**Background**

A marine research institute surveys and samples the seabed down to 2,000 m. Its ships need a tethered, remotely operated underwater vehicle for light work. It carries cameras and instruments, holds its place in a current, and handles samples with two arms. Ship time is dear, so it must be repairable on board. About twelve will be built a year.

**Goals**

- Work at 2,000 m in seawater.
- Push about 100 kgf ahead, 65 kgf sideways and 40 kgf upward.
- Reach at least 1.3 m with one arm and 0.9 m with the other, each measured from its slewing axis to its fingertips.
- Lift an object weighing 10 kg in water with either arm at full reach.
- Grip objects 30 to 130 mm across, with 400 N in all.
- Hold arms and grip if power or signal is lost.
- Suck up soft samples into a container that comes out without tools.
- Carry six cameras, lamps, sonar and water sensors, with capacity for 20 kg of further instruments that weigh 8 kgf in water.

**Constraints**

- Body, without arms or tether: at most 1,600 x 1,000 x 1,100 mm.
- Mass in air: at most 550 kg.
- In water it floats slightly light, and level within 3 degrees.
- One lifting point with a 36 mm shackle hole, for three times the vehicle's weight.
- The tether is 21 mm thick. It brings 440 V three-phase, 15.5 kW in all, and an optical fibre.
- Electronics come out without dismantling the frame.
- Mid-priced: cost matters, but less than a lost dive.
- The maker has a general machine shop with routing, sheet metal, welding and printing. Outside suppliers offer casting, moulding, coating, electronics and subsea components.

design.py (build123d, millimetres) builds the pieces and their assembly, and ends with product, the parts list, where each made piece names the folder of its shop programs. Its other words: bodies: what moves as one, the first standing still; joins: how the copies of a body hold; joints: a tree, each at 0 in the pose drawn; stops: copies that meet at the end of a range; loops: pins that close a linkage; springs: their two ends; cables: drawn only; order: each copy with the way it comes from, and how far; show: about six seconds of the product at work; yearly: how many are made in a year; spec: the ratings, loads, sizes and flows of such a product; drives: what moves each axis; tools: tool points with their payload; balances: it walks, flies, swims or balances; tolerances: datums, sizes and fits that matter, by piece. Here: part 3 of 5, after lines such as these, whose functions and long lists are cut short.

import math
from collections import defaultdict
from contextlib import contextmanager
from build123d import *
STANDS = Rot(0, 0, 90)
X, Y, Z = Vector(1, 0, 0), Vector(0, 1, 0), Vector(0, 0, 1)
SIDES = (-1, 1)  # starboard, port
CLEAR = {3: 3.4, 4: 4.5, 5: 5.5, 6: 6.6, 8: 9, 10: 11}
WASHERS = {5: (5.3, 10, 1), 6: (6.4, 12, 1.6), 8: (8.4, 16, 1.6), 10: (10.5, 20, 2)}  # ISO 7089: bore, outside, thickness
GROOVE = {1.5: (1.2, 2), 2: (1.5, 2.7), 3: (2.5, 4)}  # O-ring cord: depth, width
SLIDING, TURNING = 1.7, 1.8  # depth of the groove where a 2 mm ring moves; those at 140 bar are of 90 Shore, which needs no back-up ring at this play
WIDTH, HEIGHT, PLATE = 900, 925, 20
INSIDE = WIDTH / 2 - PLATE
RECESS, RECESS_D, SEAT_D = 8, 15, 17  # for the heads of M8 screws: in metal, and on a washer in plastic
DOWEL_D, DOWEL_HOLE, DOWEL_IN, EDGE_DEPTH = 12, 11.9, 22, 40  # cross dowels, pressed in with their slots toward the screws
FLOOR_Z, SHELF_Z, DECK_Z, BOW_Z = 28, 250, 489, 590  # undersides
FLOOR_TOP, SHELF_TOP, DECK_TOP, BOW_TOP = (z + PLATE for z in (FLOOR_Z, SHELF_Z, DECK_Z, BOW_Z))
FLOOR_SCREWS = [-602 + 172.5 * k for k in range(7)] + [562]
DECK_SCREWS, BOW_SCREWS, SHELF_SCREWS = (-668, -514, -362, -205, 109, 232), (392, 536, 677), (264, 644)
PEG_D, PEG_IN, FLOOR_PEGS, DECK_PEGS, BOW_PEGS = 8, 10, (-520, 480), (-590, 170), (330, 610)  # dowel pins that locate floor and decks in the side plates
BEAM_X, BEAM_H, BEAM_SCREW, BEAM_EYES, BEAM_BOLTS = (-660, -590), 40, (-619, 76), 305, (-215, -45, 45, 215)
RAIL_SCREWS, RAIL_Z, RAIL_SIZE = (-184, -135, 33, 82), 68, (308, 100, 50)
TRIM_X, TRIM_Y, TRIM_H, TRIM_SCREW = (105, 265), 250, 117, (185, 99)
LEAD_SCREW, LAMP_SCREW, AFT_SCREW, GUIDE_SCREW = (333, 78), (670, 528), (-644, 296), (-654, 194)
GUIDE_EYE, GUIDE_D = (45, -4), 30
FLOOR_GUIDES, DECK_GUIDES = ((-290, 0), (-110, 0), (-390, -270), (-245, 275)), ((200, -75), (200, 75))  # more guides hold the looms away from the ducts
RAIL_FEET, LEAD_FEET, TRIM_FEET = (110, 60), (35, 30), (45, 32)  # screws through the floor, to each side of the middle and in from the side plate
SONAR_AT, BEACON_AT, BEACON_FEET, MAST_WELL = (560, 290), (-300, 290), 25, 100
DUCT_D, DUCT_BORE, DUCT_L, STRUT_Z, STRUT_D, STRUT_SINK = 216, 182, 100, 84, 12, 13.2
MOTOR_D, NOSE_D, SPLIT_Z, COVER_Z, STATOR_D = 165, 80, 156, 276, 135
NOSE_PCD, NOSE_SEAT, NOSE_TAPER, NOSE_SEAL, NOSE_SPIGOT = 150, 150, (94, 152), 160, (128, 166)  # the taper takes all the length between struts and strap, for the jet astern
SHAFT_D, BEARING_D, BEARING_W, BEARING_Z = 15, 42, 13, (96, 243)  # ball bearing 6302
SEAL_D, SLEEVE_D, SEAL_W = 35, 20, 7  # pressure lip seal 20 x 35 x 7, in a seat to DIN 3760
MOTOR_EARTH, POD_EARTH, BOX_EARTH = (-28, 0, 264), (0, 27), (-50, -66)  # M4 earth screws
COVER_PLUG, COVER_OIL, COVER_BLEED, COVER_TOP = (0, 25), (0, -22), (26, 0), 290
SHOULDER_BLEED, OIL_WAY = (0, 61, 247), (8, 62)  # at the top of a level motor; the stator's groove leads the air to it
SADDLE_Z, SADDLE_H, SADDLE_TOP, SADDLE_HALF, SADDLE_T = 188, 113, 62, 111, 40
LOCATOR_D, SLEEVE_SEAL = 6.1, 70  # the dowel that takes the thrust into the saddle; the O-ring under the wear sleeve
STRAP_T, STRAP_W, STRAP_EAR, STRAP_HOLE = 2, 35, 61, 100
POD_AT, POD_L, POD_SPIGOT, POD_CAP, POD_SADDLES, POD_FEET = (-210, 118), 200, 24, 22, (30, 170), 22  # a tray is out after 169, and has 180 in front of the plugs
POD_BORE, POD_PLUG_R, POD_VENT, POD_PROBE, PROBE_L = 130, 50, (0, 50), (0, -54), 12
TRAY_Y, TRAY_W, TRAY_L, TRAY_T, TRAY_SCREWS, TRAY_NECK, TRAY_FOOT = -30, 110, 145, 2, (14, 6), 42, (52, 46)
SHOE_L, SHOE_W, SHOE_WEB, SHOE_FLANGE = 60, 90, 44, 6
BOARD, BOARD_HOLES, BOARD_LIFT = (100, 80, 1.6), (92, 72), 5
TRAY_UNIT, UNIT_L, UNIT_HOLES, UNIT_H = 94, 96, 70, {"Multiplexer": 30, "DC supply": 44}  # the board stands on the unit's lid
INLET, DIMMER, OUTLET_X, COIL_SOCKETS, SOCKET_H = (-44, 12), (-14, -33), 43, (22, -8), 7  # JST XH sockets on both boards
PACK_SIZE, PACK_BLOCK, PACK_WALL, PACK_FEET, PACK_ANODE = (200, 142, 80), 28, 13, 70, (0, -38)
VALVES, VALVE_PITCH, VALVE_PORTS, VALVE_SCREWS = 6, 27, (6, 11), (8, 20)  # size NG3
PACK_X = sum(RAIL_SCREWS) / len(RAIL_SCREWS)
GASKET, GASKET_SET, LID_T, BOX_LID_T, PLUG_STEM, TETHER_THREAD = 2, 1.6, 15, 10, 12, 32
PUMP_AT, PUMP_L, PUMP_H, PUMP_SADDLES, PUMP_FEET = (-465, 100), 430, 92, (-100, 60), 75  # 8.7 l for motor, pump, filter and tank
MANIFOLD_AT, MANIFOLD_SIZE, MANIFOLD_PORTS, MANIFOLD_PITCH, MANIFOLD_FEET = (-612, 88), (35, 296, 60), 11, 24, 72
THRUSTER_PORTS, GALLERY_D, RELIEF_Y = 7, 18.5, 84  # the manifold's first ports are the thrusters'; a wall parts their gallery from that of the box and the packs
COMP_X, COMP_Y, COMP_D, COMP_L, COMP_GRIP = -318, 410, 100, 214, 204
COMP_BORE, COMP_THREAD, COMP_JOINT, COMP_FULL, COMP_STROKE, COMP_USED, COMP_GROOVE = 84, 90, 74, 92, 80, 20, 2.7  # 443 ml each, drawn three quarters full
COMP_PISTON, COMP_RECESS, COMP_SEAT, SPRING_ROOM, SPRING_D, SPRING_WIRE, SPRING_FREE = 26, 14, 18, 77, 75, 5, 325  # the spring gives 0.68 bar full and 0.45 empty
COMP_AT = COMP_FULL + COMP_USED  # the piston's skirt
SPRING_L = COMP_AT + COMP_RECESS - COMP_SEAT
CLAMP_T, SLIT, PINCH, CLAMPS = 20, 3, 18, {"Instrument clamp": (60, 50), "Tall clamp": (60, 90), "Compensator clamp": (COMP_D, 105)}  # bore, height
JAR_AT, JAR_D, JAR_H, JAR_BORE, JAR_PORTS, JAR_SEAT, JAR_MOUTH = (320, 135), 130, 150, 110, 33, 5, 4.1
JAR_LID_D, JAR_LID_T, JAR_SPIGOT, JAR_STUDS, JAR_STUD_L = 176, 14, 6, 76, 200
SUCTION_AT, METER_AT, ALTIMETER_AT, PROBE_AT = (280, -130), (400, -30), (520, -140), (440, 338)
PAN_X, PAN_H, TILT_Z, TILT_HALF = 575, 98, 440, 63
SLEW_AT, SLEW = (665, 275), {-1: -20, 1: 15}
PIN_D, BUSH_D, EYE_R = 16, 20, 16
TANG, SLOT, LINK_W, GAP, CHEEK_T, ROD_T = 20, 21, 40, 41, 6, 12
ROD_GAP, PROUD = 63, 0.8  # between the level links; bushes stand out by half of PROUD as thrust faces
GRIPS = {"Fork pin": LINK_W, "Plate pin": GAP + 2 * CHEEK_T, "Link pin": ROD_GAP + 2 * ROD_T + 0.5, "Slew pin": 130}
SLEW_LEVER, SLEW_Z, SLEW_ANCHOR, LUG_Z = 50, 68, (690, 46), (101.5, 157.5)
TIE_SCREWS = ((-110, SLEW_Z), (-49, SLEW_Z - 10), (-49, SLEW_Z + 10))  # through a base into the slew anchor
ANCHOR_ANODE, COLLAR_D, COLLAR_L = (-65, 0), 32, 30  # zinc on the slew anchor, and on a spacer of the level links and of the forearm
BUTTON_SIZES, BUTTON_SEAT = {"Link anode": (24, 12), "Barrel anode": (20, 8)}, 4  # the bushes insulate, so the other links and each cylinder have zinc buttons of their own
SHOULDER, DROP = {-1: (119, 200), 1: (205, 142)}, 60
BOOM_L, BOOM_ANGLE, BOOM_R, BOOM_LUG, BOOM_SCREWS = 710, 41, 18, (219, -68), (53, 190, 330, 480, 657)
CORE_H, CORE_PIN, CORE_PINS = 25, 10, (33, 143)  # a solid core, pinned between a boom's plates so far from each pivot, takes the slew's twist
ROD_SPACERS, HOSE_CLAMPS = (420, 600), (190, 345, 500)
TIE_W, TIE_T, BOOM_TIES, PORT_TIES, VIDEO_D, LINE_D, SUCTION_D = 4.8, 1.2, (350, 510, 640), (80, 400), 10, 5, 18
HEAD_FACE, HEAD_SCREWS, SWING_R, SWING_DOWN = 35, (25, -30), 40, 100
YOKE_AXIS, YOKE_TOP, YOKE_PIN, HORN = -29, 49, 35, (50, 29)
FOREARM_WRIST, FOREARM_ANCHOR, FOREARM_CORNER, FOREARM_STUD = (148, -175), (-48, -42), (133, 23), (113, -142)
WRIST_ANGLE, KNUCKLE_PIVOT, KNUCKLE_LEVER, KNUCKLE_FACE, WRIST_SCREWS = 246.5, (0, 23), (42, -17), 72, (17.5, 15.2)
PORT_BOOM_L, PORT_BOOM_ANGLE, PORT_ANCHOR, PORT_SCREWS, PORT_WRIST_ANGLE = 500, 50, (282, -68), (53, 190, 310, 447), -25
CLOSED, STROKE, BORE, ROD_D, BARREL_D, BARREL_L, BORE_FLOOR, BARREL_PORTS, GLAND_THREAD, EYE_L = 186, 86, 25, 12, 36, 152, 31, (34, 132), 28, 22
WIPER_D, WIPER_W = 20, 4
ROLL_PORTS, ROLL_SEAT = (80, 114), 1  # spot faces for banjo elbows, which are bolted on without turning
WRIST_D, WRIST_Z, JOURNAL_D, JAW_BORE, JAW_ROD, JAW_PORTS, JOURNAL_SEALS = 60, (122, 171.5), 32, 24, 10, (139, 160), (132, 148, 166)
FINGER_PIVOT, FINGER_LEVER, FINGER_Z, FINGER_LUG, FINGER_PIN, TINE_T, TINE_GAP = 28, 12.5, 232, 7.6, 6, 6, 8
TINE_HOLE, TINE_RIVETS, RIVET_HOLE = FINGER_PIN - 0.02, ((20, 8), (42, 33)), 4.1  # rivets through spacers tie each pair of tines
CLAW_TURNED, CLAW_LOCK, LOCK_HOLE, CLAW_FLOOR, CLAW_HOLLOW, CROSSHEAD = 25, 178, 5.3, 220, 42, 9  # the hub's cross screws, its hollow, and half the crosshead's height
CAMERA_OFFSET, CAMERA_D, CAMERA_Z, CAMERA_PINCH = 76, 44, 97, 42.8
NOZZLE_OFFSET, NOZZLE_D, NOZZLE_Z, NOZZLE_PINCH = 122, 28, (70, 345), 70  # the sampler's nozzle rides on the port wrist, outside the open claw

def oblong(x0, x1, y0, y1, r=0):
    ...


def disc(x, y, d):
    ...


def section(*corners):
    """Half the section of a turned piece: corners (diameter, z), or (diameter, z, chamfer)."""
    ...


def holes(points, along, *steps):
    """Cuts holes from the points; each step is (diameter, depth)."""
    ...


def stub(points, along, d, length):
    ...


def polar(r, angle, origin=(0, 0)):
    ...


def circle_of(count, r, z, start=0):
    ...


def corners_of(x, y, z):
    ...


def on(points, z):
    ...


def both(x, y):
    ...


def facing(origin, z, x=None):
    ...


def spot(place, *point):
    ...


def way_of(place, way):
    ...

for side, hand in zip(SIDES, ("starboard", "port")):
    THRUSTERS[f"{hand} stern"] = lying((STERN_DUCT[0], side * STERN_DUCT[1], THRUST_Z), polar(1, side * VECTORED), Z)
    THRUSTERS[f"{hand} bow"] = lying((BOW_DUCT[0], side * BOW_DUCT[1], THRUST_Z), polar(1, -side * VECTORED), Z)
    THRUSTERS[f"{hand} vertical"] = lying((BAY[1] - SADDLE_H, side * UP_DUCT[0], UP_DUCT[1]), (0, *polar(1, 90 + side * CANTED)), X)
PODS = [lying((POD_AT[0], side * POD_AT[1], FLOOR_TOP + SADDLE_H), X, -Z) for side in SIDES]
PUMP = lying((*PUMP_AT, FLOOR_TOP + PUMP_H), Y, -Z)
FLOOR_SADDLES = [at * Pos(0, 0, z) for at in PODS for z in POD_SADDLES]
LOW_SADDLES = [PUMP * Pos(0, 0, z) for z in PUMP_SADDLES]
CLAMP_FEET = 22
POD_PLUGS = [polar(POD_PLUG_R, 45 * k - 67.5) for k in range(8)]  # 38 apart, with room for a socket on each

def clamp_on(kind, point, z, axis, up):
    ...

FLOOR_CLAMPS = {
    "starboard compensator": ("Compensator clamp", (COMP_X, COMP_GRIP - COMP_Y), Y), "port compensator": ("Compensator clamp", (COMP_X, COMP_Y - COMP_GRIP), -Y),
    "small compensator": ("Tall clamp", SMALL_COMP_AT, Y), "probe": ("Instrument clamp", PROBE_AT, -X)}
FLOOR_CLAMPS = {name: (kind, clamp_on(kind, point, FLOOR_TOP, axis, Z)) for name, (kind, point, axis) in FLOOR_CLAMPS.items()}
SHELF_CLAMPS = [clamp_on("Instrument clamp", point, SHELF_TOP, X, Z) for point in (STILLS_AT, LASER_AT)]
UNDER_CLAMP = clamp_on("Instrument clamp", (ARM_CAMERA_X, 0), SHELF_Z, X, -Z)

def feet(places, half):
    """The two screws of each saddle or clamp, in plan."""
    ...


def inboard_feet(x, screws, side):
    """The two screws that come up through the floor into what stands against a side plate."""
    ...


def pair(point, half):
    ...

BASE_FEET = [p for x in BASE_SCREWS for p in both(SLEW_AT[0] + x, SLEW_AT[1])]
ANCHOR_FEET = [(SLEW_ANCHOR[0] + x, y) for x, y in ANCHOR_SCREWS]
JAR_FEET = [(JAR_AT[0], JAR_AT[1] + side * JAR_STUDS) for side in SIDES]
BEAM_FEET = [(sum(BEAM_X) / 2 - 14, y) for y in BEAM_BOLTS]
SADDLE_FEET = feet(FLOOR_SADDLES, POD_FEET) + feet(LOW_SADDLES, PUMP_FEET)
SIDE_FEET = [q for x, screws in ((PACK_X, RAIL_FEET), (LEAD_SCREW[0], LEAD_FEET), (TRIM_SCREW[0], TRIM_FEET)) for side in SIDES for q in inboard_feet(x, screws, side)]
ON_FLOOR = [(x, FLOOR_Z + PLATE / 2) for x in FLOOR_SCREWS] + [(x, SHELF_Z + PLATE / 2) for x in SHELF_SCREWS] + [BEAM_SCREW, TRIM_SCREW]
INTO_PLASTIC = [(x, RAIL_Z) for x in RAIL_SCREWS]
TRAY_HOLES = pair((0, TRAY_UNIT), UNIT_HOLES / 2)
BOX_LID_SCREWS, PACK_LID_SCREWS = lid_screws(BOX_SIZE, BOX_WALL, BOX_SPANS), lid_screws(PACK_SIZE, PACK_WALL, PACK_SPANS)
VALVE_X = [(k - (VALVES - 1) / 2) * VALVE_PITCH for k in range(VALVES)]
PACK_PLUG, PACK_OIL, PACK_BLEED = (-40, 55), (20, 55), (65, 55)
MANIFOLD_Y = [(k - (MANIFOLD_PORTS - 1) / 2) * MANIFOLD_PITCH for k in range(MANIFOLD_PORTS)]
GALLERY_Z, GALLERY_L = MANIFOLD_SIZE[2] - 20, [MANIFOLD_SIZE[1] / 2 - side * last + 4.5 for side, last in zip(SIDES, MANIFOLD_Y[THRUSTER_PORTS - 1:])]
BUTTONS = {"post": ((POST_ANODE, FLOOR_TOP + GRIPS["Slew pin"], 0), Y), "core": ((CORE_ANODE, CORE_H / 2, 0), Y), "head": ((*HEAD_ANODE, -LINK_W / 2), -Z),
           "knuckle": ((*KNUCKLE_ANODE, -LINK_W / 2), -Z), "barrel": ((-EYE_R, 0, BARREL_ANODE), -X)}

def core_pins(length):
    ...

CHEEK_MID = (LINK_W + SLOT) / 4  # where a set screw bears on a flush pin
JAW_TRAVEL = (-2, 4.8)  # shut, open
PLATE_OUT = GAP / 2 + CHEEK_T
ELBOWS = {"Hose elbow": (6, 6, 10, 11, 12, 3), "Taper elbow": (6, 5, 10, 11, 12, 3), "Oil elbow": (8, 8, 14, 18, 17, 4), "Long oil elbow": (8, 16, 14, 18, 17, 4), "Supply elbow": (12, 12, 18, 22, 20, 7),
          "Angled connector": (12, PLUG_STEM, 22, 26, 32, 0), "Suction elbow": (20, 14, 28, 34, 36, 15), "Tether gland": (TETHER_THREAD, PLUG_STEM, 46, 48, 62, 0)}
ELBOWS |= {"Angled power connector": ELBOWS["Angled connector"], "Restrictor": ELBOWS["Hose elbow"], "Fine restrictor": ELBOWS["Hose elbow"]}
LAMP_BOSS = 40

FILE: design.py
def make_power_unit():
    """Ports, filter and pump toward -z, in the tank; the motor toward +z."""
    end = PUMP_L / 2
    with BuildPart() as p:
        revolve(section((0, -end), (110, -end, 4), (110, 20 - end), (MOTOR_D, 20 - end, 5), (MOTOR_D, end - 20, 5), (110, end - 20), (110, end, 4), (0, end)), Axis.Z)
    return p.part


def make_swing_case():
    """y is its axis; its pad lies on the arm's head."""
    with BuildPart() as p:
        stub([(0, -70, 0)], Y, 2 * SWING_R - 2, 112)
        extrude(oblong(-SWING_R, 0, -65, 40), LINK_W / 2, both=True)
        extrude(oblong(0, SWING_R + 12, -40, 20, 4), 16, both=True)
        holes([(0, -70, 0)], Y, (30.1, 70))
    return p.part


def make_swing_shaft():
    with BuildPart() as p:
        stub([(0, -SWING_DOWN, 0)], Y, 30, SWING_DOWN - 0.1)
        stub([(0, -SWING_DOWN - 24, 0)], Y, 25 - 0.02, 24)
        holes([(0, YOKE_PIN - YOKE_TOP - SWING_DOWN, 15)], -Z, (8, 30))
    return p.part


def make_roll_case():
    with BuildPart() as p:
        stub([(0, 0, KNUCKLE_FACE)], Z, WRIST_D, WRIST_Z[0] - KNUCKLE_FACE)
        holes([(0, 0, WRIST_Z[0])], -Z, (20.1, 30))
        holes(corners_of(*WRIST_SCREWS, KNUCKLE_FACE), Z, (CLEAR[5], 60))
        holes([(-WRIST_D / 2, 0, z) for z in ROLL_PORTS], X, (12, ROLL_SEAT))
    return p.part


def make_roll_shaft():
    with BuildPart() as p:
        stub([(0, 0, WRIST_Z[0] - 29.9)], Z, 20, 29.9)
        extrude(Pos(0, 0, WRIST_Z[0]) * (disc(0, 0, 20) & oblong(-20, 20, -3.97, 3.97)), 5.6)
    return p.part


def make_pan_case():
    with BuildPart() as p:
        stub([(0, 0, 0)], Z, 70, PAN_H - 12)
        stub([(0, 0, 25)], -X, 16, 55)
        holes([(0, 0, PAN_H - 12)], -Z, (30.1, 30))
    return p.part


def make_tilt_case():
    """z is its axis; its foot stands toward -y."""
    with BuildPart() as p:
        Cylinder(38, 2 * (TILT_HALF - 14))
        extrude(oblong(-20, 20, SHELF_TOP + PAN_H + PLATE - TILT_Z, 0), TILT_HALF - 14, both=True)
        stub([(0, 0, 0)], -X, 16, 58)
        holes([(0, 0, -TILT_HALF)], Z, (30.1, 2 * TILT_HALF))
    return p.part


# The tapped holes of bought units: point, direction, thread, depth
SOCKETS = {
    "Cross dowel": [((-DOWEL_D / 2, 0, 0), X, 8, DOWEL_D)],
    "Lamp": [((0, LAMP_BOSS, 0), -Y, 8, 22)],
    "Aft camera": [((0, LAMP_BOSS, 0), -Y, 8, 22)],
    "Side anode": [((x, 0, 0), Z, 6, 14) for x in (-22, 22)],
    "Trim lead": [((0, 0, LEAD_SCREW[1] - FLOOR_TOP), Y, 8, 24)] + [(q, Z, 8, 20) for q in on(pair((0, LEAD_FEET[1]), LEAD_FEET[0]), 0)],
    "Sonar": [((x, 0, 0), Z, 8, 16) for x in (-28, 28)],
    "Beacon": [((x, 0, 0), Z, 8, 16) for x in (-BEACON_FEET, BEACON_FEET)],
    "Current meter": [((x, 0, 0), Z, 8, 16) for x in (-74, 74)],
    "Altimeter": [((x, 0, 0), Z, 8, 16) for x in (-44, 44)],
    "Suction pump": [((x, 0, 0), Z, 8, 16) for x in (-22, 22)] + [((0, 0, 150), -Z, 20, 16)],
    **{name: [(q, Z, 5, 10) for q in on(pair((0, 0), UNIT_HOLES / 2), 0)] + [(q, -Z, 3, 7) for q in corners_of(BOARD_HOLES[0] / 2, BOARD_HOLES[1] / 2, height)] for name, height in UNIT_H.items()},
    "Power unit": [(q, Z, 8, 10) for q in [*corners_of(22, 22, -PUMP_L / 2), (0, 0, -PUMP_L / 2)]] + [((0, 0, PUMP_L / 2), -Z, 12, 14), ((36, 0, PUMP_L / 2), -Z, 20, 14)],
    "Collar anode": [((COLLAR_D / 2, 0, 0), -X, 5, COLLAR_D / 2 - 7)],
    "Swing actuator": [((-SWING_R, y, 0), X, 8, 15) for y in HEAD_SCREWS] + [((SWING_R + 12, y, 0), -X, 6, 8) for y in (-24, 4)],
    "Roll motor": [((ROLL_SEAT - WRIST_D / 2, 0, z), X, 6, 7) for z in ROLL_PORTS],
    "Pan motor": [((x, 0, 0), Z, 8, 16) for x in (-26, 26)],
    "Pan shaft": [((x, 0, PAN_H), -Z, 8, 11) for x in (-15, 15)],
    "Tilt motor": [((0, SHELF_TOP + PAN_H + PLATE - TILT_Z, z), Y, 8, 16) for z in (-42, 42)],
    "Tilt shaft": [((x, 0, side * TILT_HALF), Z * -side, 8, 11) for x in (-20, 20) for side in SIDES],
}
STEMS = {name: (m, stem) for name, (m, stem, *_) in ELBOWS.items()} | {
    "Connector": (12, PLUG_STEM), "Power connector": (12, PLUG_STEM), "Fibre connector": (12, PLUG_STEM), "Towing eye": (10, 30),
    "Fill coupling": (20, 11), "Relief valve": (12, 8), "Port plug": (12, 12), "Suction union": (20, 14), "Strainer": (20, 5.5)}


# ---------------------------------------------------------------- putting it together

PLACES, BODIES, STEPS = defaultdict(list), defaultdict(list, frame=[]), [[]]
JOINS, JOINTS, LOOPS, STOPS, DRIVES, TOOLS, SPRINGS, CABLES = ([] for _ in range(8))
HERE = Location()
ALONG = facing((0, 0, 0), X, Y)  # lays a turned piece along a link


def point_of(place, *point):
    return list(spot(STANDS * place, *(point or (0, 0, 0))))


def axis_of(place, way=Z):
    return [round(v, 12) for v in way_of(STANDS * place, way)]


def put(piece, *places, way=Z, body="frame", travel=120):
    """Places copies; each comes from `way` in its own coordinates."""
    names, steps = [], defaultdict(list)
    for place in places:
        PLACES[piece].append(STANDS * place)
        names.append(f"{piece}-{len(PLACES[piece])}")
        steps[tuple(round(v, 6) for v in axis_of(place, way))].append(names[-1])
    BODIES[body] += names
    STEPS[-1] += [{"put": some, "from": list(source), "travel": travel} for source, some in steps.items()]
    return names[0] if len(names) == 1 else names


def put_unit(place, way, *parts):
    """The fixed and the moving part of a bought unit, each (piece, body), in one step."""
    names = [put(piece, place, way=way, body=body) for piece, body in parts]
    STEPS[-1][-len(names):] = [{"put": names, "from": axis_of(place, way), "travel": 200}]
    return names


@contextmanager
def aside(name, place=HERE, way=Z, travel=300):
    """What is put inside is built as a group, and then comes from `way`, or along a list of moves."""
    STEPS.append([])
    yield
    steps = STEPS.pop()
    way_in = {"path": [axis_of(place, move) for move in way]} if isinstance(way, list) else {"from": axis_of(place, way), "travel": travel}
    STEPS[-1] += [{"group": name, "steps": steps}, {"put": ["@" + name], **way_in}]


def screws(name, points, head, place=HERE, body="frame"):
    return put(name, *[place * facing(p, head) for p in points], body=body, travel=int(name.split("x")[-1]) + 3)


def on_washers(name, points, head, place=HERE, body="frame", kind=None):
    m = int(name.split("M")[-1].split("x")[0])
    put(kind or f"Washer M{m}", *[place * facing(Vector(p) - head * WASHERS[m][2], head) for p in points], body=body, travel=15)
    screws(name, points, head, place, body)


def bleed_screw(place, point, out):
    on_washers("Button screw M5x8", [Vector(point) + out * WASHERS[5][2]], out, place, kind="Seal washer")


def from_below(name, points, z):
    screws(name, on(points, z + RECESS), -Z)


def from_above(name, points, z):
    screws(name, on(points, z - RECESS), Z)


def o_ring(place, d, z, cord, way=Z, body="frame", inside=False, carrier=None, depth=None):
    """It lies in the first piece of the group, unless another is named."""
    root = d - 2 * (depth or GROOVE[cord][0])
    name = put(f"O-ring {d if inside else math.floor(2 * root) / 2:g}x{cord:g}", place * Pos(0, 0, z + GROOVE[cord][1] / 2), way=way, body=body)
    press((name, carrier or STEPS[-1][0]["put"][0]))


def disc_anode(place):
    put("Disc anode", place)
    screws("Cap screw M8x25", [(0, 0, 13)], Z, place)


def button_anode(kind, place, body):
    point, out = BUTTONS[kind]
    put("Barrel anode" if kind == "barrel" else "Link anode", place * facing(point, out), body=body, travel=20)
    screws("Cap screw M4x10", [Vector(point) + out * BUTTON_SEAT], out, place, body)


def collar_anode(place, body):
    """On a spacer; its set screw bites through the anodising."""
    put("Collar anode", place * Rot(0, 0, 90), body=body)
    screws("Set screw M5x8", [(0, COLLAR_D / 2, 0)], Y, place, body)


def tie(piece, place, body, *plates):
    name = put(piece, place * facing((0, 0, 0), -X, Z), body=body)
    STEPS[-1][-1] = {"put": [name], "in_place": "tied"}
    JOINS.extend([name, plate, "tie"] for plate in plates)


def press(*pairs):
    JOINS.extend([a, b, "press"] for a, b in pairs)


def hinge(name, parent, place, way=Z, kind="hinge", **words):
    JOINTS.append({"name": name, "type": kind, "on": parent, "moves": name, "at": point_of(place), "axis": axis_of(place, way), **words})


def drive(joint, by, rated, peak, speed, **words):
    DRIVES.append({"joint": joint, "by": by, "rated": rated, "peak": peak, "speed": speed, **words})


ENDS = {}  # where a lead or hose leaves each fitting: body, place (x points along it)


def fitting(kind, name, place, point, out, toward, body="frame"):
    at = place * facing(point, out, toward)
    put(kind, at, body=body)
    _, _, d, height, reach, _ = ELBOWS[kind]
    ENDS[name] = (body, at * Pos(reach, 0, height - d / 2))


def plug(kind, name, place, point, out):
    at = place * facing(point, out)
    put(kind, at)
    ENDS[name] = ("frame", at * facing((0, 0, 36), X, Z))


EYES = {}  # where leads pass through each guide; z points along them


def guide(name, point, out):
    """A guide that stands out from a plate's face; the leads pass along x."""
    at = facing(point, X, out)
    put("Tether guide", at * Pos(0, 0, -PLATE / 2), way=X)
    screws("Sems screw M8x30", [Vector(point) - out * (PLATE - RECESS)], -out)
    EYES[name] = at * Pos(GUIDE_EYE)


def tail(name, place, point, out=-Z, body="frame"):
    """The connector or nipple that a bought unit comes with."""
    ENDS[name] = (body, place * facing(point, out) * Rot(0, -90, 0))


def wire(d, place, *stations, colour="red"):
    """A wire inside a housing, through stations (point, direction)."""
    CABLES.append({"d": d, "finish": f"{colour} rubber", "through": [["frame", point_of(place, *point), axis_of(place, way)] for point, way in stations]})


def earth(place, point, out, *stations):
    """An earth core or an anode's wire, with its own lug and screw."""
    put("Earth lug", place * facing(point, out), travel=20)
    screws("Cap screw M4x8", [Vector(point) + out], out, place)
    wire(2, place, *stations, (Vector(point) + Y * 4.5 + out, -out), colour="green")

def strap_in(saddle_place, held):
    strap = put("Strap", saddle_place, way=-Y)
    screws("Cap screw M8x25", on(pair((0, STRAP_EAR - STRAP_T), STRAP_HOLE), 0), -Y, saddle_place)
    JOINS.append([strap, held, "clamp"])


def pinch(place, d, clamp_name, held, body="frame"):
    screws("Sems screw M6x30", [(15 + WASHERS[6][2], d / 2 + PINCH, 0)], X, place, body)
    JOINS.append([clamp_name, held, "clamp"])


def thruster(name, at):
    turning = f"{name} propeller"
    put("Dowel pin 6x35", at * facing((0, SADDLE_H, SADDLE_Z), -Y), travel=45)
    with aside(f"{name} thruster", at, -Y):
        housing = put("Motor housing", at)
        stator = put("Stator", at, way=-Z)
        with aside(f"{name} rotor", at, -Z):
            shaft = put("Motor shaft", at, body=turning)
            rotor = put("Rotor", at, way=-Z, body=turning)
            rear = put_unit(at * Pos(0, 0, BEARING_Z[1]), Z, ("Bearing inner ring", turning), ("Bearing outer ring", "frame"))
        with aside(f"{name} nose", at, -Z):
            put("Motor nose", at)
            o_ring(at, STATOR_D, NOSE_SEAL, 2)
        screws("Cap screw M5x16", circle_of(4, NOSE_PCD / 2, NOSE_SEAT, 45), -Z, at)
        front = put_unit(at * Pos(0, 0, BEARING_Z[0]), -Z, ("Bearing inner ring", turning), ("Bearing outer ring", "frame"))
        o_ring(at, SHAFT_D, SLEEVE_SEAL, 1.5, -Z, turning, carrier=shaft)
        put("Wear sleeve", at, way=-Z, body=turning)
        with aside(f"{name} seals", at, -Z):
            cap = put("Seal cap", at)
            seals = [put("Lip seal", at * Pos(0, 0, 67 + k * SEAL_W)) for k in range(2)]
            o_ring(at, 52, 74, 2)
        put("Key", at, way=X, body=turning)
        put("Duct", at, way=-Z)
        put("Strut", *[at * facing(q, (q[0], q[1], 0), -Z) for q in circle_of(4, NOSE_D / 2, STRUT_Z)], way=X)
        for q in circle_of(4, DUCT_D / 2 - 1, STRUT_Z):
            screws("Countersunk screw M5x75", [q], (q[0], q[1], 0), at)
        put("Right propeller" if "starboard" in name else "Left propeller", at, way=-Z, body=turning)
        put("Propeller cone", at, way=-Z, body=turning)
        put("Lock washer", at * facing((0, 0, 8), -Z), body=turning, travel=15)  # the key takes the torque; this locks the screw both ways
        screws("Cap screw M6x20", [(0, 0, 6)], -Z, at, turning)
        earth(at, MOTOR_EARTH, Z, ((-3, COVER_PLUG[1], COVER_TOP - PLUG_STEM), -Z), ((-15, 15, 271), (-1, -1, 0)))
        with aside(f"{name} cover", at):
            put("Motor cover", at)
            o_ring(at, 80, 270, 2, -Z)
        put("Lock ring", at)
        inboard = X if way_of(at, X).Y * at.position.Y < 0 else -X
        fitting("Angled power connector", f"{name} motor", at, (*COVER_PLUG, COVER_TOP), Z, inboard)
        fitting("Oil elbow", f"{name} oil", at, (*COVER_OIL, COVER_TOP), Z, inboard)
        for x in (-2.2, 0, 2.2):  # three phases
            wire(2, at, ((x, COVER_PLUG[1], COVER_TOP - PLUG_STEM), -Z), ((x, 33, 260), -Z), ((x, 33, 241), -Z), ((x, 42, 231), Y))
        for point in ((*COVER_BLEED, COVER_TOP), SHOULDER_BLEED):
            bleed_screw(at, point, Z)
    strap_in(at * Pos(0, 0, SADDLE_Z), housing)
    press((stator, housing), (rotor, shaft), (front[0], shaft), (rear[0], shaft), *[(seal, cap) for seal in seals])
    hinge(turning, "frame", at * Pos(0, 0, BEARING_Z[0]))
    drive(turning, [stator, rotor], 8, 16, 12000)  # 2,000 rpm take 7 N m and give about 35 kgf, and a fifth less with the jet over the motor


def board_on(piece, place):
    """A board on four spacers; z points away from what carries it."""
    spots = corners_of(BOARD_HOLES[0] / 2, BOARD_HOLES[1] / 2, 0)
    put("Board spacer", *[place * Pos(q) for q in spots])
    put(piece, place * Pos(0, 0, BOARD_LIFT))
    screws("Cap screw M3x12", on(spots, BOARD_LIFT + BOARD[2]), Z, place)


POD_FEED = 3  # the plug that comes from the junction box


def pod(name, at, inside, feed, sockets):
    """Each plug has wires to the unit under the board; `sockets` says which also have wires to the board, and where."""
    upright = at * Rot(0, 0, 180)
    with aside(f"{name} pod", at, -Y):
        tube = put("Pod tube", upright)
        for piece, end in (("Blank cap", upright * Rot(0, 180, 0)), ("Connector cap", upright * Pos(0, 0, POD_L))):
            with aside(f"{name} {piece.lower()}", end):
                put(piece, end)
                for z in (-10, -19):
                    o_ring(end, STATOR_D, z, 3, -Z)
                if piece == "Blank cap":
                    put("Relief valve", end * Pos(*POD_VENT, POD_CAP))
                    disc_anode(end * Pos(0, 0, POD_CAP))
                    continue
                tray = end * facing((0, TRAY_Y, -POD_SPIGOT), Y, X)
                board, face, middle = TRAY_T + UNIT_H[inside], TRAY_UNIT - UNIT_L / 2, TRAY_T + UNIT_H[inside] / 2
                top = board + BOARD_LIFT + BOARD[2] + SOCKET_H
                into = lambda x, y: [((0.6 * x, face + 4, top + 10), (0, 2, 1)), ((x, TRAY_UNIT + y, top), -Z)]
                past_neck = lambda x: ((math.copysign(34, x), 20, 1), (0, 1, 1))
                for k, (x, y) in enumerate(POD_PLUGS):
                    plug(feed if k == POD_FEED else "Connector", f"{name} pod {k}", end, (x, y, POD_CAP), Z)
                    way_in = [((x, PLUG_STEM - POD_SPIGOT - POD_CAP, y - TRAY_Y), Y), ((x, -2, y - TRAY_Y), Y)] + [past_neck(x)] * (y < TRAY_Y)
                    wire(3, tray, *way_in, ((math.copysign(34, x) if y < TRAY_Y else 0.7 * x, face, middle), Y))
                    if k in sockets:
                        wire(3, tray, *way_in, *into(*sockets[k]))
                for x, y in ((INLET[0], INLET[1] - 5), DIMMER):
                    wire(3, tray, ((x / 4, face, middle), -Y), ((x / 4, face - 20, (middle + top) / 2 + 4), Z), *into(x, y))
                probe = (-8, PROBE_L / 2, POD_PROBE[1] - TRAY_Y)
                wire(2, tray, (probe, -X), ((-31, 16, 1), Z), *into(DIMMER[0] + 5, DIMMER[1]), colour="blue")
                put("Leak probe", end * facing((*POD_PROBE, -POD_SPIGOT), -Z, -X), travel=20)
                screws("Cap screw M4x20", [(*POD_PROBE, -POD_SPIGOT - PROBE_L)], -Z, end)
                earth(end, (*POD_EARTH, -POD_SPIGOT), -Z, ((*POD_PLUGS[POD_FEED], POD_CAP - PLUG_STEM), -Z), ((*POD_PLUGS[POD_FEED], -POD_SPIGOT - 4), -Z))
                put("Tray", tray, way=Y)
                screws("Cap screw M5x10", on(pair((0, TRAY_SCREWS[1]), TRAY_SCREWS[0]), -POD_SPIGOT - TRAY_T), -Z, end)
                put(inside, tray * Pos(0, TRAY_UNIT, TRAY_T))
                put("Heat shoe", end * Pos(0, 0, -POD_SPIGOT - TRAY_UNIT), way=-Y)
                screws("Cap screw M5x16", on(TRAY_HOLES, -SHOE_FLANGE), -Z, tray)
                board_on("Control board", tray * Pos(0, TRAY_UNIT, board))
        for end in (upright * Rot(0, 180, 0), upright * Pos(0, 0, POD_L)):
            screws("Cap screw M5x25", circle_of(3, NOSE_PCD / 2, POD_CAP - 6, 90), Z, end)
    for z in POD_SADDLES:
        strap_in(at * Pos(0, 0, z), tube)


# What each valve works, from aft forward; the port pack slews both arms
VALVED = {"starboard": ("starboard shoulder", "starboard swing", "starboard jaw", "starboard wrist roll", "starboard wrist pitch", "starboard elbow"),
          "port": ("starboard slew", "port slew", "port shoulder", "port jaw", "port wrist roll", "port elbow")}


def valve_pack(side, hand):
    rail = Pos(PACK_X, side * INSIDE, FLOOR_TOP) * Rot(0, 0, 90 + 90 * side)
    at = rail * facing((0, RAIL_SIZE[1], RAIL_SIZE[2] + PACK_SIZE[1] / 2), -Y, X)
    lid = at * Pos(0, 0, PACK_SIZE[2] + GASKET_SET)
    with aside(f"{hand} valve pack"):
        put("Valve pack", at)
        put("Valve", *[at * Pos(x, 0, PACK_BLOCK) for x in VALVE_X])
        screws("Cap screw M4x35", [(x + k * VALVE_SCREWS[0], k * VALVE_SCREWS[1], PACK_BLOCK + 27) for x in VALVE_X for k in SIDES], Z, at)
        put("Pack gasket", at * Pos(0, 0, PACK_SIZE[2] - (GASKET - GASKET_SET) / 2))
        with aside(f"{hand} pack lid", at):
            put("Pack lid", lid)
            board_on("Valve board", lid * Rot(180, 0, 0))
        screws("Button screw M5x25", on(PACK_LID_SCREWS, LID_T), Z, lid)
        for function, x in zip(VALVED[hand], VALVE_X[::-side]):
            for k, port in enumerate(SIDES):
                fitting("Fine restrictor" if function.endswith(("jaw", "swing")) else "Restrictor", f"{function} valve {k}", at, (x + port * VALVE_PORTS[0], 0, 0), -Z, Y)
        disc_anode(at * facing((*PACK_ANODE, 0), -Z))
        for line, y in (("pressure", VALVE_PORTS[1]), ("tank", -VALVE_PORTS[1])):
            fitting("Supply elbow", f"{hand} {line}", at, (side * PACK_SIZE[0] / 2, y, PACK_BLOCK / 2), X * side, -Z)
            put("Port plug", at * facing((-side * PACK_SIZE[0] / 2, y, PACK_BLOCK / 2), X * -side))
        fitting("Angled connector", f"{hand} pack", at, (PACK_PLUG[0], PACK_SIZE[1] / 2, PACK_PLUG[1]), Y, -Z)
        fitting("Oil elbow", f"{hand} pack oil", at, (PACK_OIL[0], PACK_SIZE[1] / 2, PACK_OIL[1]), Y, -Z)
        bleed_screw(at, (PACK_BLEED[0], PACK_SIZE[1] / 2, PACK_BLEED[1]), Y)
        sockets = PACK_SIZE[2] + GASKET_SET - BOARD_LIFT - BOARD[2] - SOCKET_H
        wire(3, at, ((PACK_PLUG[0], PACK_SIZE[1] / 2 - PLUG_STEM, PACK_PLUG[1]), -Y), ((INLET[0], 15, 60), -Y), ((INLET[0], 4 - INLET[1], sockets), Z))
        for k, x in enumerate(VALVE_X):
            for end, y in zip(SIDES, COIL_SOCKETS):
                wire(2, at, ((OUTLET_X, 2.5 * k - y, sockets), -Z), (((OUTLET_X + x) / 2, end * 34, 68), (x - OUTLET_X, end * 25, 0)), ((x, end * 44, PACK_BLOCK + 25), -Z))
        put("Pack rail", rail, way=-Z)
        screws("Sems screw M8x35", on(pair((0, RAIL_SIZE[1] - PACK_BLOCK / 2), PACK_FEET), RAIL_SIZE[2] - 18), -Z, rail)
    from_below("Sems screw M8x35", inboard_feet(PACK_X, RAIL_FEET, side), FLOOR_Z)


def compensator(name, clamp_place):
    at, moving, ends = clamp_place * Pos(0, 0, -COMP_GRIP), f"{name} piston", [-COMP_USED, COMP_STROKE - COMP_USED]
    with aside(name, at, -Z):
        body = put("Compensator body", at)
        with aside(moving, at, -Z):
            piston = put("Compensator piston", at * Pos(0, 0, COMP_AT), body=moving)
            o_ring(at, COMP_BORE, COMP_AT + 17, 3, body=moving, depth=COMP_GROOVE)
        spring = put("Compensator spring", at * Pos(0, 0, COMP_SEAT), way=-Z)
        cap = put("Compensator cap", at, way=-Z)
        fitting("Long oil elbow", name, at, (0, 0, COMP_L), Z, Y)
    hinge(moving, "frame", at * Pos(0, 0, COMP_AT + COMP_PISTON / 2), kind="slide", range=ends, holds_by="load")
    STOPS.extend({"joint": moving, "at": end, "between": [piston, stop]} for end, stop in zip(ends, (cap, body)))
    SPRINGS.append({"copy": spring, "from": ["frame", point_of(at, 0, 0, COMP_SEAT)], "to": [moving, point_of(at, 0, 0, COMP_SEAT + SPRING_L)]})
    return body


def pinned(kind, place, body):
    """A pin with its clip, through the middle of `place` along z."""
    name = put(kind, place * Pos(0, 0, GRIPS[kind] / 2), body=body, travel=GRIPS[kind] + 10)
    put("Clip", place * Pos(0, 0, -GRIPS[kind] / 2 - 1.5), way=X, body=body, travel=30)
    return name


def bushed(piece, place, bushes, body, name, way):
    """A link with its bushes, each (kind, place), pressed in before it is fitted."""
    with aside(name, place, way):
        link = put(piece, place, body=body)
        press(*[(put(kind, at, body=body), link) for kind, at in bushes])
    return link


def cylinder(name, plane, tail_at, eye_at, parent, child, ports, way, hoses=((0, 0, -1), (0, 0.3, -1))):
    """A double-acting cylinder between two points of a plane; its ports look to the left (1) or right (-1)."""
    run = Vector(eye_at) - Vector(tail_at)
    link = plane * Pos(tail_at) * Rot(0, 0, math.degrees(math.atan2(run.Y, run.X)))
    at, out = link * ALONG * Rot(0, 0, 90 - 90 * ports), run.length - CLOSED
    fixed, moving, eye = f"{name} barrel", f"{name} rod", link * Pos(run.length, 0)
    with aside(f"{name} cylinder", plane, way, 150):
        barrel = put("Barrel", at, body=fixed)
        press((put("Eye bush", link, body=fixed), barrel))
        button_anode("barrel", at, fixed)
        with aside(moving, at):
            rod = put("Piston rod", at * Pos(0, 0, out), body=moving)
            o_ring(at, BORE, out + 38, 2, -Z, moving, depth=SLIDING)
        with aside(f"{name} gland", at):
            gland = put("Gland", at, body=fixed)
            o_ring(at, BORE, 136.5, 2, -Z, fixed)
            o_ring(at, ROD_D, 145, 2, Z, fixed, True)
            press((put("Rod wiper", at * Pos(0, 0, 157 - WIPER_W), body=fixed), gland))
        bushed("Rod eye", eye, [("Eye bush", eye)], moving, f"{name} eye", X)
        for k, z in enumerate(BARREL_PORTS):
            fitting("Taper elbow", f"{name} {k}", at, (BARREL_D / 2, 0, z), X, hoses[k], fixed)
    hinge(fixed, parent, link)
    hinge(moving, fixed, link, X, "slide", range=[round(-out, 2), round(STROKE - out, 2)])
    STOPS.extend([{"joint": moving, "at": round(-out, 2), "between": [rod, barrel]}, {"joint": moving, "at": round(STROKE - out, 2), "between": [rod, gland]}])
    LOOPS.append({"between": [moving, child], "at": point_of(eye), "axis": axis_of(eye)})
    drive(moving, [barrel, rod], 5200, 6800, 17, brake=True)


def sleeves(place, body, way):
    put("Spacer sleeve", place * Pos(0, 0, SLOT / 2), place * Pos(0, 0, -GAP / 2), way=way, body=body)


def boom_beam(side, place, body):
    """Both plates go onto the pins of the core, and are screwed to it."""
    piece, length, xs = ("Boom", BOOM_L, BOOM_SCREWS) if side < 0 else ("Port boom", PORT_BOOM_L, PORT_SCREWS)
    middle = put(f"{piece} core", place, body=body)
    button_anode("core", place, body)
    press(*[(name, middle) for name in put(f"Dowel pin {CORE_PIN}x55", *[place * Pos(x, 0, -55 / 2) for x in core_pins(length)], body=body)])
    plates = [put(f"{piece} plate", place * Pos(0, 0, z), way=Z * face, body=body) for face, z in zip(SIDES, (-PLATE_OUT, GAP / 2))]
    for face in SIDES:
        screws("Button screw M8x16", [(x, 0, face * PLATE_OUT) for x in xs], Z * face, place, body)
    return plates


def wrist(hand, knuckle_place, body, with_camera, way):
    """Knuckle, roll motor, spindle and the four-fingered claw, with a camera or the sampler's nozzle beside it."""
    at, roll, jaw = knuckle_place * ALONG, f"{hand} wrist roll", f"{hand} jaw"
    claw = at * Rot(0, 0, CLAW_TURNED)
    with aside(f"{hand} wrist", knuckle_place, way):
        knuckle = put("Knuckle", knuckle_place, body=body)
        pivot = knuckle_place * Pos(KNUCKLE_PIVOT)
        press(*[(put("Cheek bush", pivot * Pos(0, 0, side * (LINK_W + SLOT + PROUD) / 4), way=Z * side, body=body), knuckle) for side in SIDES])
        button_anode("knuckle", knuckle_place, body)
        case, _ = motor = put_unit(at, Z, ("Roll motor", body), ("Roll shaft", roll))
        bracket_place = at * Pos(0, 0, CAMERA_Z) * Rot(0, 0, -90)
        bracket = put("Camera bracket" if with_camera else "Nozzle bracket", bracket_place, body=body)
        if with_camera:
            carried = put("Wrist camera", bracket_place * Pos(0, CAMERA_OFFSET), body=body)
            tail("wrist camera", bracket_place, (0, CAMERA_OFFSET, -175), body=body)
        else:
            nozzle = at * Pos(NOZZLE_OFFSET, 0)
            carried = put("Nozzle", nozzle, body=body)
            put("Suction union", nozzle * facing((0, 0, NOZZLE_Z[0]), -Z), body=body, travel=20)
            tail("nozzle", nozzle, (0, 0, NOZZLE_Z[0] - 20), body=body)
        screws("Sems screw M6x30", [(15 + WASHERS[6][2], CAMERA_PINCH if with_camera else NOZZLE_PINCH, 0)], X, bracket_place, body)
        JOINS.extend([[bracket, case, "clamp"], [bracket, carried, "clamp"]])
        with aside(f"{hand} spindle", at):
            spindle = put("Spindle", at, body=roll)
            for z in JOURNAL_SEALS:
                o_ring(at, JOURNAL_D, z, 2, Z, roll, depth=TURNING)
            put("Wrist housing", at, body=body)
        screws("Cap screw M5x100", corners_of(*WRIST_SCREWS, KNUCKLE_FACE + 90), Z, at, body)
        with aside(jaw, at):
            piston = put("Jaw piston", at, body=jaw)
            o_ring(at, JAW_BORE, 144 - JAW_TRAVEL[0], 2, -Z, jaw, depth=SLIDING)
        with aside(f"{hand} claw hub", at):
            hub = put("Claw hub", claw, body=roll)
            o_ring(at, JAW_BORE, 165, 2, -Z, roll)
            o_ring(at, JAW_ROD, 159, 2, -Z, roll, True)
        for x, y, z in circle_of(4, JOURNAL_D / 2, CLAW_LOCK):
            screws("Cap screw M5x10", [(x, y, z)], (x, y, 0), claw, roll)
        put("Crosshead", claw, body=jaw)
        for k in range(4):
            finger, place = f"{hand} finger {k + 1}", claw * Rot(0, 0, 90 * k) * facing((FINGER_PIVOT, 0, FINGER_Z), -Y, X)
            outer = TINE_GAP / 2 + TINE_T
            with aside(finger, place, X, 120):
                tines = [put("Tine", place * Pos(0, 0, -outer), body=finger)]
                put("Tine spacer", *[place * Pos(q) for q in TINE_RIVETS], body=finger)
                tines.append(put("Tine", place * Pos(0, 0, TINE_GAP / 2), body=finger))
                put("Tine rivet", *[place * Pos(q) for q in on(TINE_RIVETS, outer)], body=finger, travel=30)
            pins = put("Finger pin", *[place * Pos(x, 0, -outer) for x in (0, -FINGER_LEVER)], body=finger)
            press(*[(a, b) for a in pins for b in tines])
            hinge(finger, roll, place)
            LOOPS.append({"between": [jaw, finger], "type": "slot", "at": point_of(place, -FINGER_LEVER, 0, 0), "axis": axis_of(place), "along": axis_of(place, X)})
        for function, kind, x, ports in ((roll, "Hose elbow", ROLL_SEAT - WRIST_D / 2, ROLL_PORTS), (jaw, "Taper elbow", -WRIST_D / 2, JAW_PORTS)):
            for k, z in enumerate(ports):
                fitting(kind, f"{function} {k}", at, (x, 0, z), -X, Y if k and not with_camera else -Y, body)
    hinge(roll, body, at * Pos(0, 0, 150))
    hinge(jaw, roll, at * Pos(0, 0, 150), kind="slide", range=list(JAW_TRAVEL))
    STOPS.extend([{"joint": jaw, "at": JAW_TRAVEL[0], "between": [piston, spindle]}, {"joint": jaw, "at": JAW_TRAVEL[1], "between": [piston, hub]}])
    drive(roll, motor, 25, 35, 145, brake=True)  # pilot checks here too
    drive(jaw, [spindle, piston], 4700, 5200, 6, brake=True)
    TOOLS.append({"on": hub, "at": point_of(at, 0, 0, FINGER_Z + 65), "payload_kg": 10})
    return knuckle


def flush_pin(place, toward, fork, body, d=PIN_D):
    """A pin where a head would meet the forearm's plates; a set screw keeps it in."""
    press((put(f"Dowel pin {d}x40", place * Pos(0, 0, -LINK_W / 2), body=body), fork))
    screws("Set screw M5x8", [toward * (d / 2 + 8) + Z * CHEEK_MID], toward, place, body)


def arm_frame():
    with aside("arm frame"):
        put("Slew anchor", Pos(SLEW_ANCHOR[0], 0, SLEW_Z))
        disc_anode(Pos(SLEW_ANCHOR[0], 0, SLEW_Z) * Pos(*ANCHOR_ANODE, LINK_W / 2))
        for side, hand in HANDS.items():
            axis = Pos(SLEW_AT[0], side * SLEW_AT[1])
            bushes = [("Eye bush", axis * Pos(0, 0, LUG_Z[1] - 10)), ("Eye bush", axis * Pos(0, 0, LUG_Z[0] + 10) * Rot(180, 0, 0))]
            bushed("Arm base", axis * Location(Plane.XZ), bushes, "frame", f"{hand} base", Z * -side)
            screws("Cap screw M8x60", [(x, side * LINK_W / 2, z) for x, z in TIE_SCREWS], Y * side, axis)
    from_below("Sems screw M8x35", ANCHOR_FEET + BASE_FEET, FLOOR_Z)


def plane_of(side):
    return Pos(SLEW_AT[0], side * SLEW_AT[1]) * Rot(0, 0, SLEW[side]) * Location(Plane.XZ)


def arm(side, hand):
    """The cylinders' strokes give: slew 59 degrees each way, shoulder -34 to 58, elbow -53 to 43, wrist pitch -32 to 65."""
    plane, slew, shoulder = plane_of(side), f"{hand} slew", f"{hand} shoulder"
    axis = Pos(SLEW_AT[0], side * SLEW_AT[1])
    bushed("Slew post" if side < 0 else "Port slew post", plane, [("Pivot bush", plane * Pos(SHOULDER[side]))], slew, f"{hand} post", X)
    pinned("Slew pin", axis * Pos(0, 0, FLOOR_TOP + GRIPS["Slew pin"] / 2), slew)
    button_anode("post", plane, slew)
    hinge(slew, "frame", axis * Pos(0, 0, sum(LUG_Z) / 2))
    anchor, lever = (SLEW_ANCHOR[0], side * SLEW_ANCHOR[1]), polar(SLEW_LEVER, SLEW[side], (SLEW_AT[0], side * SLEW_AT[1]))
    cylinder(slew, Pos(0, 0, SLEW_Z), anchor, lever, "frame", slew, side, [X * 38, Z * -100], [Y * side] * 2)
    pinned("Fork pin", Pos(*anchor, SLEW_Z), "frame")
    pinned("Plate pin", Pos(*lever, FLOOR_TOP + GRIPS["Plate pin"] / 2) * Rot(0, 0, SLEW[side] + 90) * Rot(180, 0, 0), slew)

    angle, length = (BOOM_ANGLE, BOOM_L) if side < 0 else (PORT_BOOM_ANGLE, PORT_BOOM_L)
    flat = Pos(SHOULDER[side]) * Rot(0, 0, angle)
    boom_place, foot, lug, tip = plane * flat, Vector(SHOULDER[side]) - Y * DROP, spot(flat, BOOM_LUG), spot(flat, length, 0)
    with aside(f"{hand} boom", boom_place, X):
        plates = boom_beam(side, boom_place, shoulder)
    pinned("Plate pin", boom_place * Rot(0, 0, 90), shoulder)
    hinge(shoulder, slew, boom_place)
    cylinder(shoulder, plane, foot, lug, slew, shoulder, -1, way_of(flat, -Y))
    sleeves(boom_place * Pos(BOOM_LUG), shoulder, -Y)
    pinned("Plate pin", boom_place * Pos(BOOM_LUG), shoulder)
    if side < 0:
        long_arm(hand, plane, foot, tip)
        for x in BOOM_TIES:
            tie("Boom tie", boom_place * Pos(x, 0), shoulder, *plates)
    else:
        pinned("Fork pin", plane * Pos(foot), slew)
        pitch_joint(hand, "elbow", plane, spot(flat, PORT_ANCHOR), tip, PORT_WRIST_ANGLE, shoulder, way_of(flat, -Y))
        for x in PORT_TIES:
            tie("Port tie", boom_place * Pos(x, 0), shoulder, *plates)


def pitch_joint(hand, function, plane, anchor, pivot, angle, parent, way):
    """The wrist on the end of a plate-sided link, with the cylinder that bends it."""
    name, flat = f"{hand} {function}", Pos(pivot) * Rot(0, 0, angle) * Pos(-Vector(KNUCKLE_PIVOT))
    cylinder(name, plane, anchor, spot(flat, KNUCKLE_LEVER), parent, name, -1, way)
    sleeves(plane * Pos(anchor), parent, way)
    pinned("Plate pin", plane * Pos(anchor) * Rot(0, 0, 180 * (hand == "starboard")), parent)
    knuckle = wrist(hand, plane * flat, name, hand == "starboard", X)
    pinned("Plate pin", plane * Pos(pivot), parent)
    flush_pin(plane * flat * Pos(KNUCKLE_LEVER), -Y, knuckle, name)
    hinge(name, parent, plane * Pos(pivot))


def long_arm(hand, plane, foot, tip):
    """Level links, head, swing and forearm."""
    slew, shoulder, links, head, swing, elbow = (f"{hand} {word}" for word in ("slew", "shoulder", "level links", "head", "swing", "elbow"))
    at, case_place = plane * Pos(tip), plane * Pos(tip) * Pos(HEAD_FACE + SWING_R, 0)
    pivot = tip + Vector(HEAD_FACE + SWING_R - YOKE_AXIS, -SWING_DOWN - YOKE_TOP)
    forearm = plane * Pos(pivot)
    with aside(head, at, X):
        bushed("Arm head", at, [("Pivot bush", at)], head, f"{head} block", X)
        button_anode("head", at, head)
        actuator = put_unit(case_place, X, ("Swing actuator", head), ("Swing shaft", swing))
        screws("Cap screw M8x30", [(HEAD_FACE - 18, y, 0) for y in HEAD_SCREWS], -X, at, head)
        yoke = bushed("Yoke", forearm, [("Pivot bush", forearm)], swing, f"{hand} yoke", -Y)
        flush_pin(forearm * Pos(YOKE_AXIS, YOKE_PIN), -X, yoke, swing, 8)
        for k, y in enumerate((-24, 4)):
            fitting("Hose elbow", f"{swing} {k}", case_place, (SWING_R + 12, y, 0), X, Z if k else -Z, head)
    pinned("Plate pin", at * Rot(0, 0, 90), shoulder)
    hinge(head, shoulder, at)
    hinge(swing, head, case_place * Pos(0, -35), Y, range=[-90, 90])
    drive(swing, actuator, 60, 80, 24, brake=True)  # pilot checks

    link = plane * Pos(foot) * Rot(0, 0, BOOM_ANGLE)
    with aside(links, link, -Y, 80):
        put("Link spacer", *[link * Pos(x, 0) for x in ROD_SPACERS], body=links)
        collar_anode(link * Pos(ROD_SPACERS[0], 0), links)
        for face in SIDES:
            inner = link * Rot(90 - 90 * face, 0, 0) * Pos(0, 0, ROD_GAP / 2)
            with aside(f"{links} {face}", inner):
                bar = put("Level link", inner, body=links)
                press(*[(put("Link bush", inner * Pos(x, 0), way=-Z, body=links), bar) for x in (0, BOOM_L)])
            screws("Button screw M8x25", [(x, 0, ROD_T) for x in ROD_SPACERS], Z, inner, links)
            clamps = [inner * Pos(x, 0, ROD_T) * Rot(0, 0, face * (90 - BOOM_ANGLE) - 90) for x in HOSE_CLAMPS]
            put("Hose clamp", *clamps, body=links)
            on_washers("Button screw M6x20", [(x, 0, ROD_T + 12 + WASHERS[6][2]) for x in HOSE_CLAMPS], Z, inner, links)
    pinned("Link pin", link * Rot(0, 0, -90), slew)
    pinned("Link pin", link * Pos(BOOM_L, 0) * Rot(0, 0, -90), head)
    hinge(links, slew, link)
    LOOPS.append({"between": [links, head], "at": point_of(link, BOOM_L, 0, 0), "axis": axis_of(link)})

    horn, end = pivot + Vector(HORN), pivot + Vector(FOREARM_WRIST)
    cylinder(elbow, plane, horn, end, swing, elbow, 1, (0.9, 0.44, 0))
    flush_pin(plane * Pos(horn), Y, yoke, swing)
    with aside(f"{hand} forearm", forearm, (1, -0.2, 0)):
        put("Forearm plate", forearm * Pos(0, 0, -PLATE_OUT), way=-Z, body=elbow)
        put("Plate spacer", forearm * Pos(FOREARM_CORNER), body=elbow)
        collar_anode(forearm * Pos(FOREARM_CORNER), elbow)
        put("Forearm plate", forearm * Pos(0, 0, GAP / 2), body=elbow)
        screws("Button screw M8x16", [(*FOREARM_CORNER, -GAP / 2 - CHEEK_T)], -Z, forearm, elbow)
    pinned("Plate pin", forearm * Rot(0, 0, -90), elbow)
    put("Forearm brace", forearm * Pos(0, 0, GAP / 2 + CHEEK_T), body=elbow)
    for name, point in (("Button screw M8x16", FOREARM_CORNER), ("Button screw M6x8", FOREARM_STUD)):
        screws(name, [(*point, GAP / 2 + CHEEK_T + 2)], Z, forearm, elbow)
    hinge(elbow, swing, forearm)
    pitch_joint(hand, "wrist pitch", plane, pivot + Vector(FOREARM_ANCHOR), end, WRIST_ANGLE, elbow, (-0.6, -0.8, 0))


def held_in(kind, clamp_name, place, piece, name, body="frame"):
    held = put(piece, place, body=body)
    pinch(place, CLAMPS[kind][0], clamp_name, held, body)
    tail(name, place, (0, 0, -90), body=body)


def dowels(plate, points, thread, axis):
    press(*[(name, plate) for name in put("Cross dowel", *[facing(q, axis, thread) for q in points])])


def level_plate(piece, z, xs, pegs=()):
    """A level plate with its cross dowels and its dowel pins."""
    plate = put(piece, Pos(0, 0, z))
    dowels(plate, [q for x in xs for q in on(both(x, INSIDE - DOWEL_IN), z + PLATE / 2)], Y, Z)
    if pegs:
        press(*[(name, plate) for name in put("Dowel pin 8x20", *[facing((x, side * (INSIDE - PEG_IN), z + PLATE / 2), Y * side) for x in pegs for side in SIDES], travel=25)])


def side_screws(name, points, sides=SIDES):
    for side in sides:
        screws(name, [(x, side * (WIDTH / 2 - RECESS), z) for x, z in points], Y * side)


def side_plate(side):
    put(f"{HANDS[side].capitalize()} plate", Pos(0, side * INSIDE) * Location(Plane.XZ), way=Z * -side)
    side_screws("Sems screw M8x45", ON_FLOOR, [side])
    side_screws("Sems screw M8x35", INTO_PLASTIC, [side])
    side_screws("Sems screw M8x30", [LEAD_SCREW], [side])


HANDS = dict(zip(SIDES, ("starboard", "port")))
ONTO_PEGS = [Y * (PEG_IN + 2), Z * 800]

with aside("floor"):
    level_plate("Floor", FLOOR_Z, FLOOR_SCREWS, FLOOR_PEGS)
    for k, point in enumerate(FLOOR_GUIDES):
        guide(f"floor {k}", (*point, FLOOR_TOP), Z)
    arm_frame()
    put("Saddle", *FLOOR_SADDLES, way=-Y)
    put("Pump saddle", *LOW_SADDLES, way=-Y)
    from_below("Sems screw M8x35", SADDLE_FEET, FLOOR_Z)
    pod("control", PODS[0], "Multiplexer", "Fibre connector", {0: INLET} | {plug: (OUTLET_X, 10 * k - 25) for k, plug in enumerate((1, 2, 4, 5, 6, 7))})
    pod("power", PODS[1], "DC supply", "Power connector", {7: INLET})
    with aside("power unit"):
        power_unit = put("Power unit", PUMP)
        for k, q in enumerate(corners_of(22, 22, -PUMP_L / 2)):
            fitting("Oil elbow", f"pump {k}", PUMP, q, -Z, -Y if q[1] < 0 else X if q[0] > 0 else X + Y)
        fitting("Oil elbow", "pump tank", PUMP, (0, 0, -PUMP_L / 2), -Z, -X)
        fitting("Angled power connector", "pump motor", PUMP, (0, 0, PUMP_L / 2), Z, -Y)
        put("Fill coupling", PUMP * Pos(36, 0, PUMP_L / 2))
    for at in LOW_SADDLES:
        strap_in(at, power_unit)
    clamps = {name: put(kind, at, way=Y) for name, (kind, at) in FLOOR_CLAMPS.items()}
    from_below("Sems screw M8x30", feet([at for _, at in FLOOR_CLAMPS.values()], CLAMP_FEET), FLOOR_Z)
    for name, (kind, at) in FLOOR_CLAMPS.items():
        if kind == "Compensator clamp":
            pinch(at, COMP_D, clamps[name], compensator(name, at))
        else:
            piece, way, nipple = {"small compensator": ("Small compensator", -Z, 36), "probe": ("Water probe", -Z, -180)}[name]
            tail(name, at, (0, 0, nipple), Z * math.copysign(1, nipple))
            pinch(at, 60, clamps[name], put(piece, at, way=way))
    with aside("stern beam"):
        dowels(put("Stern beam", Pos(0, 0, FLOOR_TOP)), on(both(BEAM_SCREW[0], INSIDE - DOWEL_IN), BEAM_SCREW[1]), Y, Z)
        put("Towing eye", *[facing(q, -X, Y) * Rot(0, 0, 90) for q in on(both(BEAM_X[0], BEAM_EYES), FLOOR_TOP + BEAM_H / 2)])
        manifold = Pos(*MANIFOLD_AT, FLOOR_TOP + BEAM_H)
        put("Oil manifold", manifold)
        from_below("Sems screw M8x50", [(MANIFOLD_AT[0], MANIFOLD_AT[1] + side * MANIFOLD_FEET) for side in SIDES], FLOOR_TOP)
        put("Fill coupling", *[manifold * facing((0, side * MANIFOLD_SIZE[1] / 2, GALLERY_Z), Y * side) for side in SIDES])
        put("Relief valve", *[manifold * facing(q, X) for q in on(both(MANIFOLD_SIZE[0] / 2, RELIEF_Y), GALLERY_Z)])
        for k, y in enumerate(MANIFOLD_Y):
            fitting("Oil elbow", f"manifold {k}", manifold, (0, y, MANIFOLD_SIZE[2]), Z, X)
    from_below("Sems screw M8x35", BEAM_FEET, FLOOR_Z)
    jar = Pos(*JAR_AT, FLOOR_TOP - JAR_SEAT)
    lid = jar * Pos(0, 0, JAR_H)
    put("Jar stud", *[Pos(*q, FLOOR_Z + JAR_STUD_L) for q in JAR_FEET], travel=30)
    put("Washer M8", *[Pos(*q, FLOOR_TOP) for q in JAR_FEET], travel=JAR_STUD_L)
    put("Stud nut", *[Pos(*q, FLOOR_TOP + WASHERS[8][2]) for q in JAR_FEET], travel=JAR_STUD_L)
    put("Sample jar", jar)
    with aside("jar lid"):
        put("Jar lid", lid)
        o_ring(lid, JAR_BORE + 2 * GROOVE[3][0] - 0.5, -3.3, 3, -Z)
        put("Strainer", lid * facing((-JAR_PORTS, 0, -JAR_SPIGOT), -Z))
        fitting("Suction elbow", "jar inlet", lid, (JAR_PORTS, 0, JAR_LID_T), Z, X)
        fitting("Suction elbow", "jar outlet", lid, (-JAR_PORTS, 0, JAR_LID_T), Z, -Y)
    put("Wing nut", *[lid * Pos(q) for q in on(both(0, JAR_STUDS), JAR_LID_T)], travel=30)
    for piece, point, half in (("Suction pump", SUCTION_AT, 22), ("Current meter", METER_AT, 74), ("Altimeter", ALTIMETER_AT, 44)):
        put(piece, Pos(*point, FLOOR_TOP))
        from_below("Sems screw M8x25", pair(point, half), FLOOR_Z)
    tail("current meter", Pos(*METER_AT, FLOOR_TOP), (0, 0, 112), Z)
    tail("altimeter", Pos(*ALTIMETER_AT, FLOOR_TOP), (0, 0, 132), Z)
    tail("suction motor", Pos(*SUCTION_AT, FLOOR_TOP), (0, 50, 60), Y)
    fitting("Suction elbow", "suction pump", Pos(*SUCTION_AT, FLOOR_TOP), (0, 0, 150), Z, Y)
    for side, hand in HANDS.items():
        arm(side, hand)
        valve_pack(side, hand)
        inboard = Pos(0, side * INSIDE, FLOOR_TOP)
        put("Trim lead", inboard * Pos(LEAD_SCREW[0], 0) * Rot(0, 0, 90 + 90 * side))
        from_below("Sems screw M8x30", inboard_feet(LEAD_SCREW[0], LEAD_FEET, side), FLOOR_Z)
        put("Trim float", inboard * Pos(TRIM_SCREW[0], 0) * Rot(0, 0, 90 + 90 * side))
        put("Cross dowel", *[facing(q, Y * side, Z) for q in on(inboard_feet(TRIM_SCREW[0], TRIM_FEET, side), FLOOR_TOP + DOWEL_IN)], travel=50)
        from_below("Sems screw M8x45", inboard_feet(TRIM_SCREW[0], TRIM_FEET, side), FLOOR_Z)
    put("Cross dowel", *[facing(q, Z, Y) for q in on(both(TRIM_SCREW[0], INSIDE - DOWEL_IN), TRIM_SCREW[1])])

with aside("shelf"):
    level_plate("Shelf", SHELF_Z, SHELF_SCREWS)
    clamps = [*put("Instrument clamp", *SHELF_CLAMPS, way=Y), put("Instrument clamp", UNDER_CLAMP, way=Y)]
    from_below("Sems screw M8x30", feet(SHELF_CLAMPS, CLAMP_FEET), SHELF_Z)
    from_above("Sems screw M8x30", feet([UNDER_CLAMP], CLAMP_FEET), SHELF_TOP)
    with aside("camera head"):
        pan, tilt = Pos(PAN_X, 0, SHELF_TOP), facing((PAN_X, 0, TILT_Z), -Y, X)
        drive("camera pan", put_unit(pan, Z, ("Pan motor", "frame"), ("Pan shaft", "camera pan")), 20, 35, 25)
        put("Pan plate", pan * Pos(0, 0, PAN_H), body="camera pan")
        screws("Cap screw M8x20", on(pair((0, 0), 15), PAN_H + PLATE - RECESS), Z, pan, "camera pan")
        drive("camera tilt", put_unit(tilt, Y, ("Tilt motor", "camera pan"), ("Tilt shaft", "camera tilt")), 20, 35, 25)
        screws("Cap screw M8x25", on(both(0, 42), PAN_H + RECESS), -Z, pan, "camera pan")
        for side, piece in zip(SIDES, ("HD camera", "Low-light camera")):
            plate = facing((PAN_X, side * TILT_HALF, TILT_Z), Y * side, X)
            at = clamp_on("Instrument clamp", (PAN_X, side * (TILT_HALF + PLATE)), TILT_Z, X, Y * side)
            with aside(f"{piece} mount", plate):
                put("Tilt plate", plate, body="camera tilt")
                clamp_name = put("Instrument clamp", at, way=Y, body="camera tilt")
                screws("Cap screw M8x30", on(both(0, CLAMP_FEET), RECESS), -Z, plate, "camera tilt")
            screws("Cap screw M8x20", on(pair((0, 0), 20), PLATE - RECESS), Z, plate, "camera tilt")
            held_in("Instrument clamp", clamp_name, at, piece, piece.lower(), "camera tilt")
        tail("pan motor", pan, (-55, 0, 25), -X)
        tail("tilt motor", tilt, (-58, 0, 0), -X, "camera pan")
        hinge("camera pan", "frame", pan * Pos(0, 0, PAN_H - 27), range=[-90, 90])
        hinge("camera tilt", "camera pan", tilt, range=[-60, 60])
    from_below("Sems screw M8x25", pair((PAN_X, 0), 26), SHELF_Z)
    held_in("Instrument clamp", clamps[2], UNDER_CLAMP, "Colour camera", "colour camera")
from_above("Sems screw M8x35", BASE_FEET, SHELF_TOP)
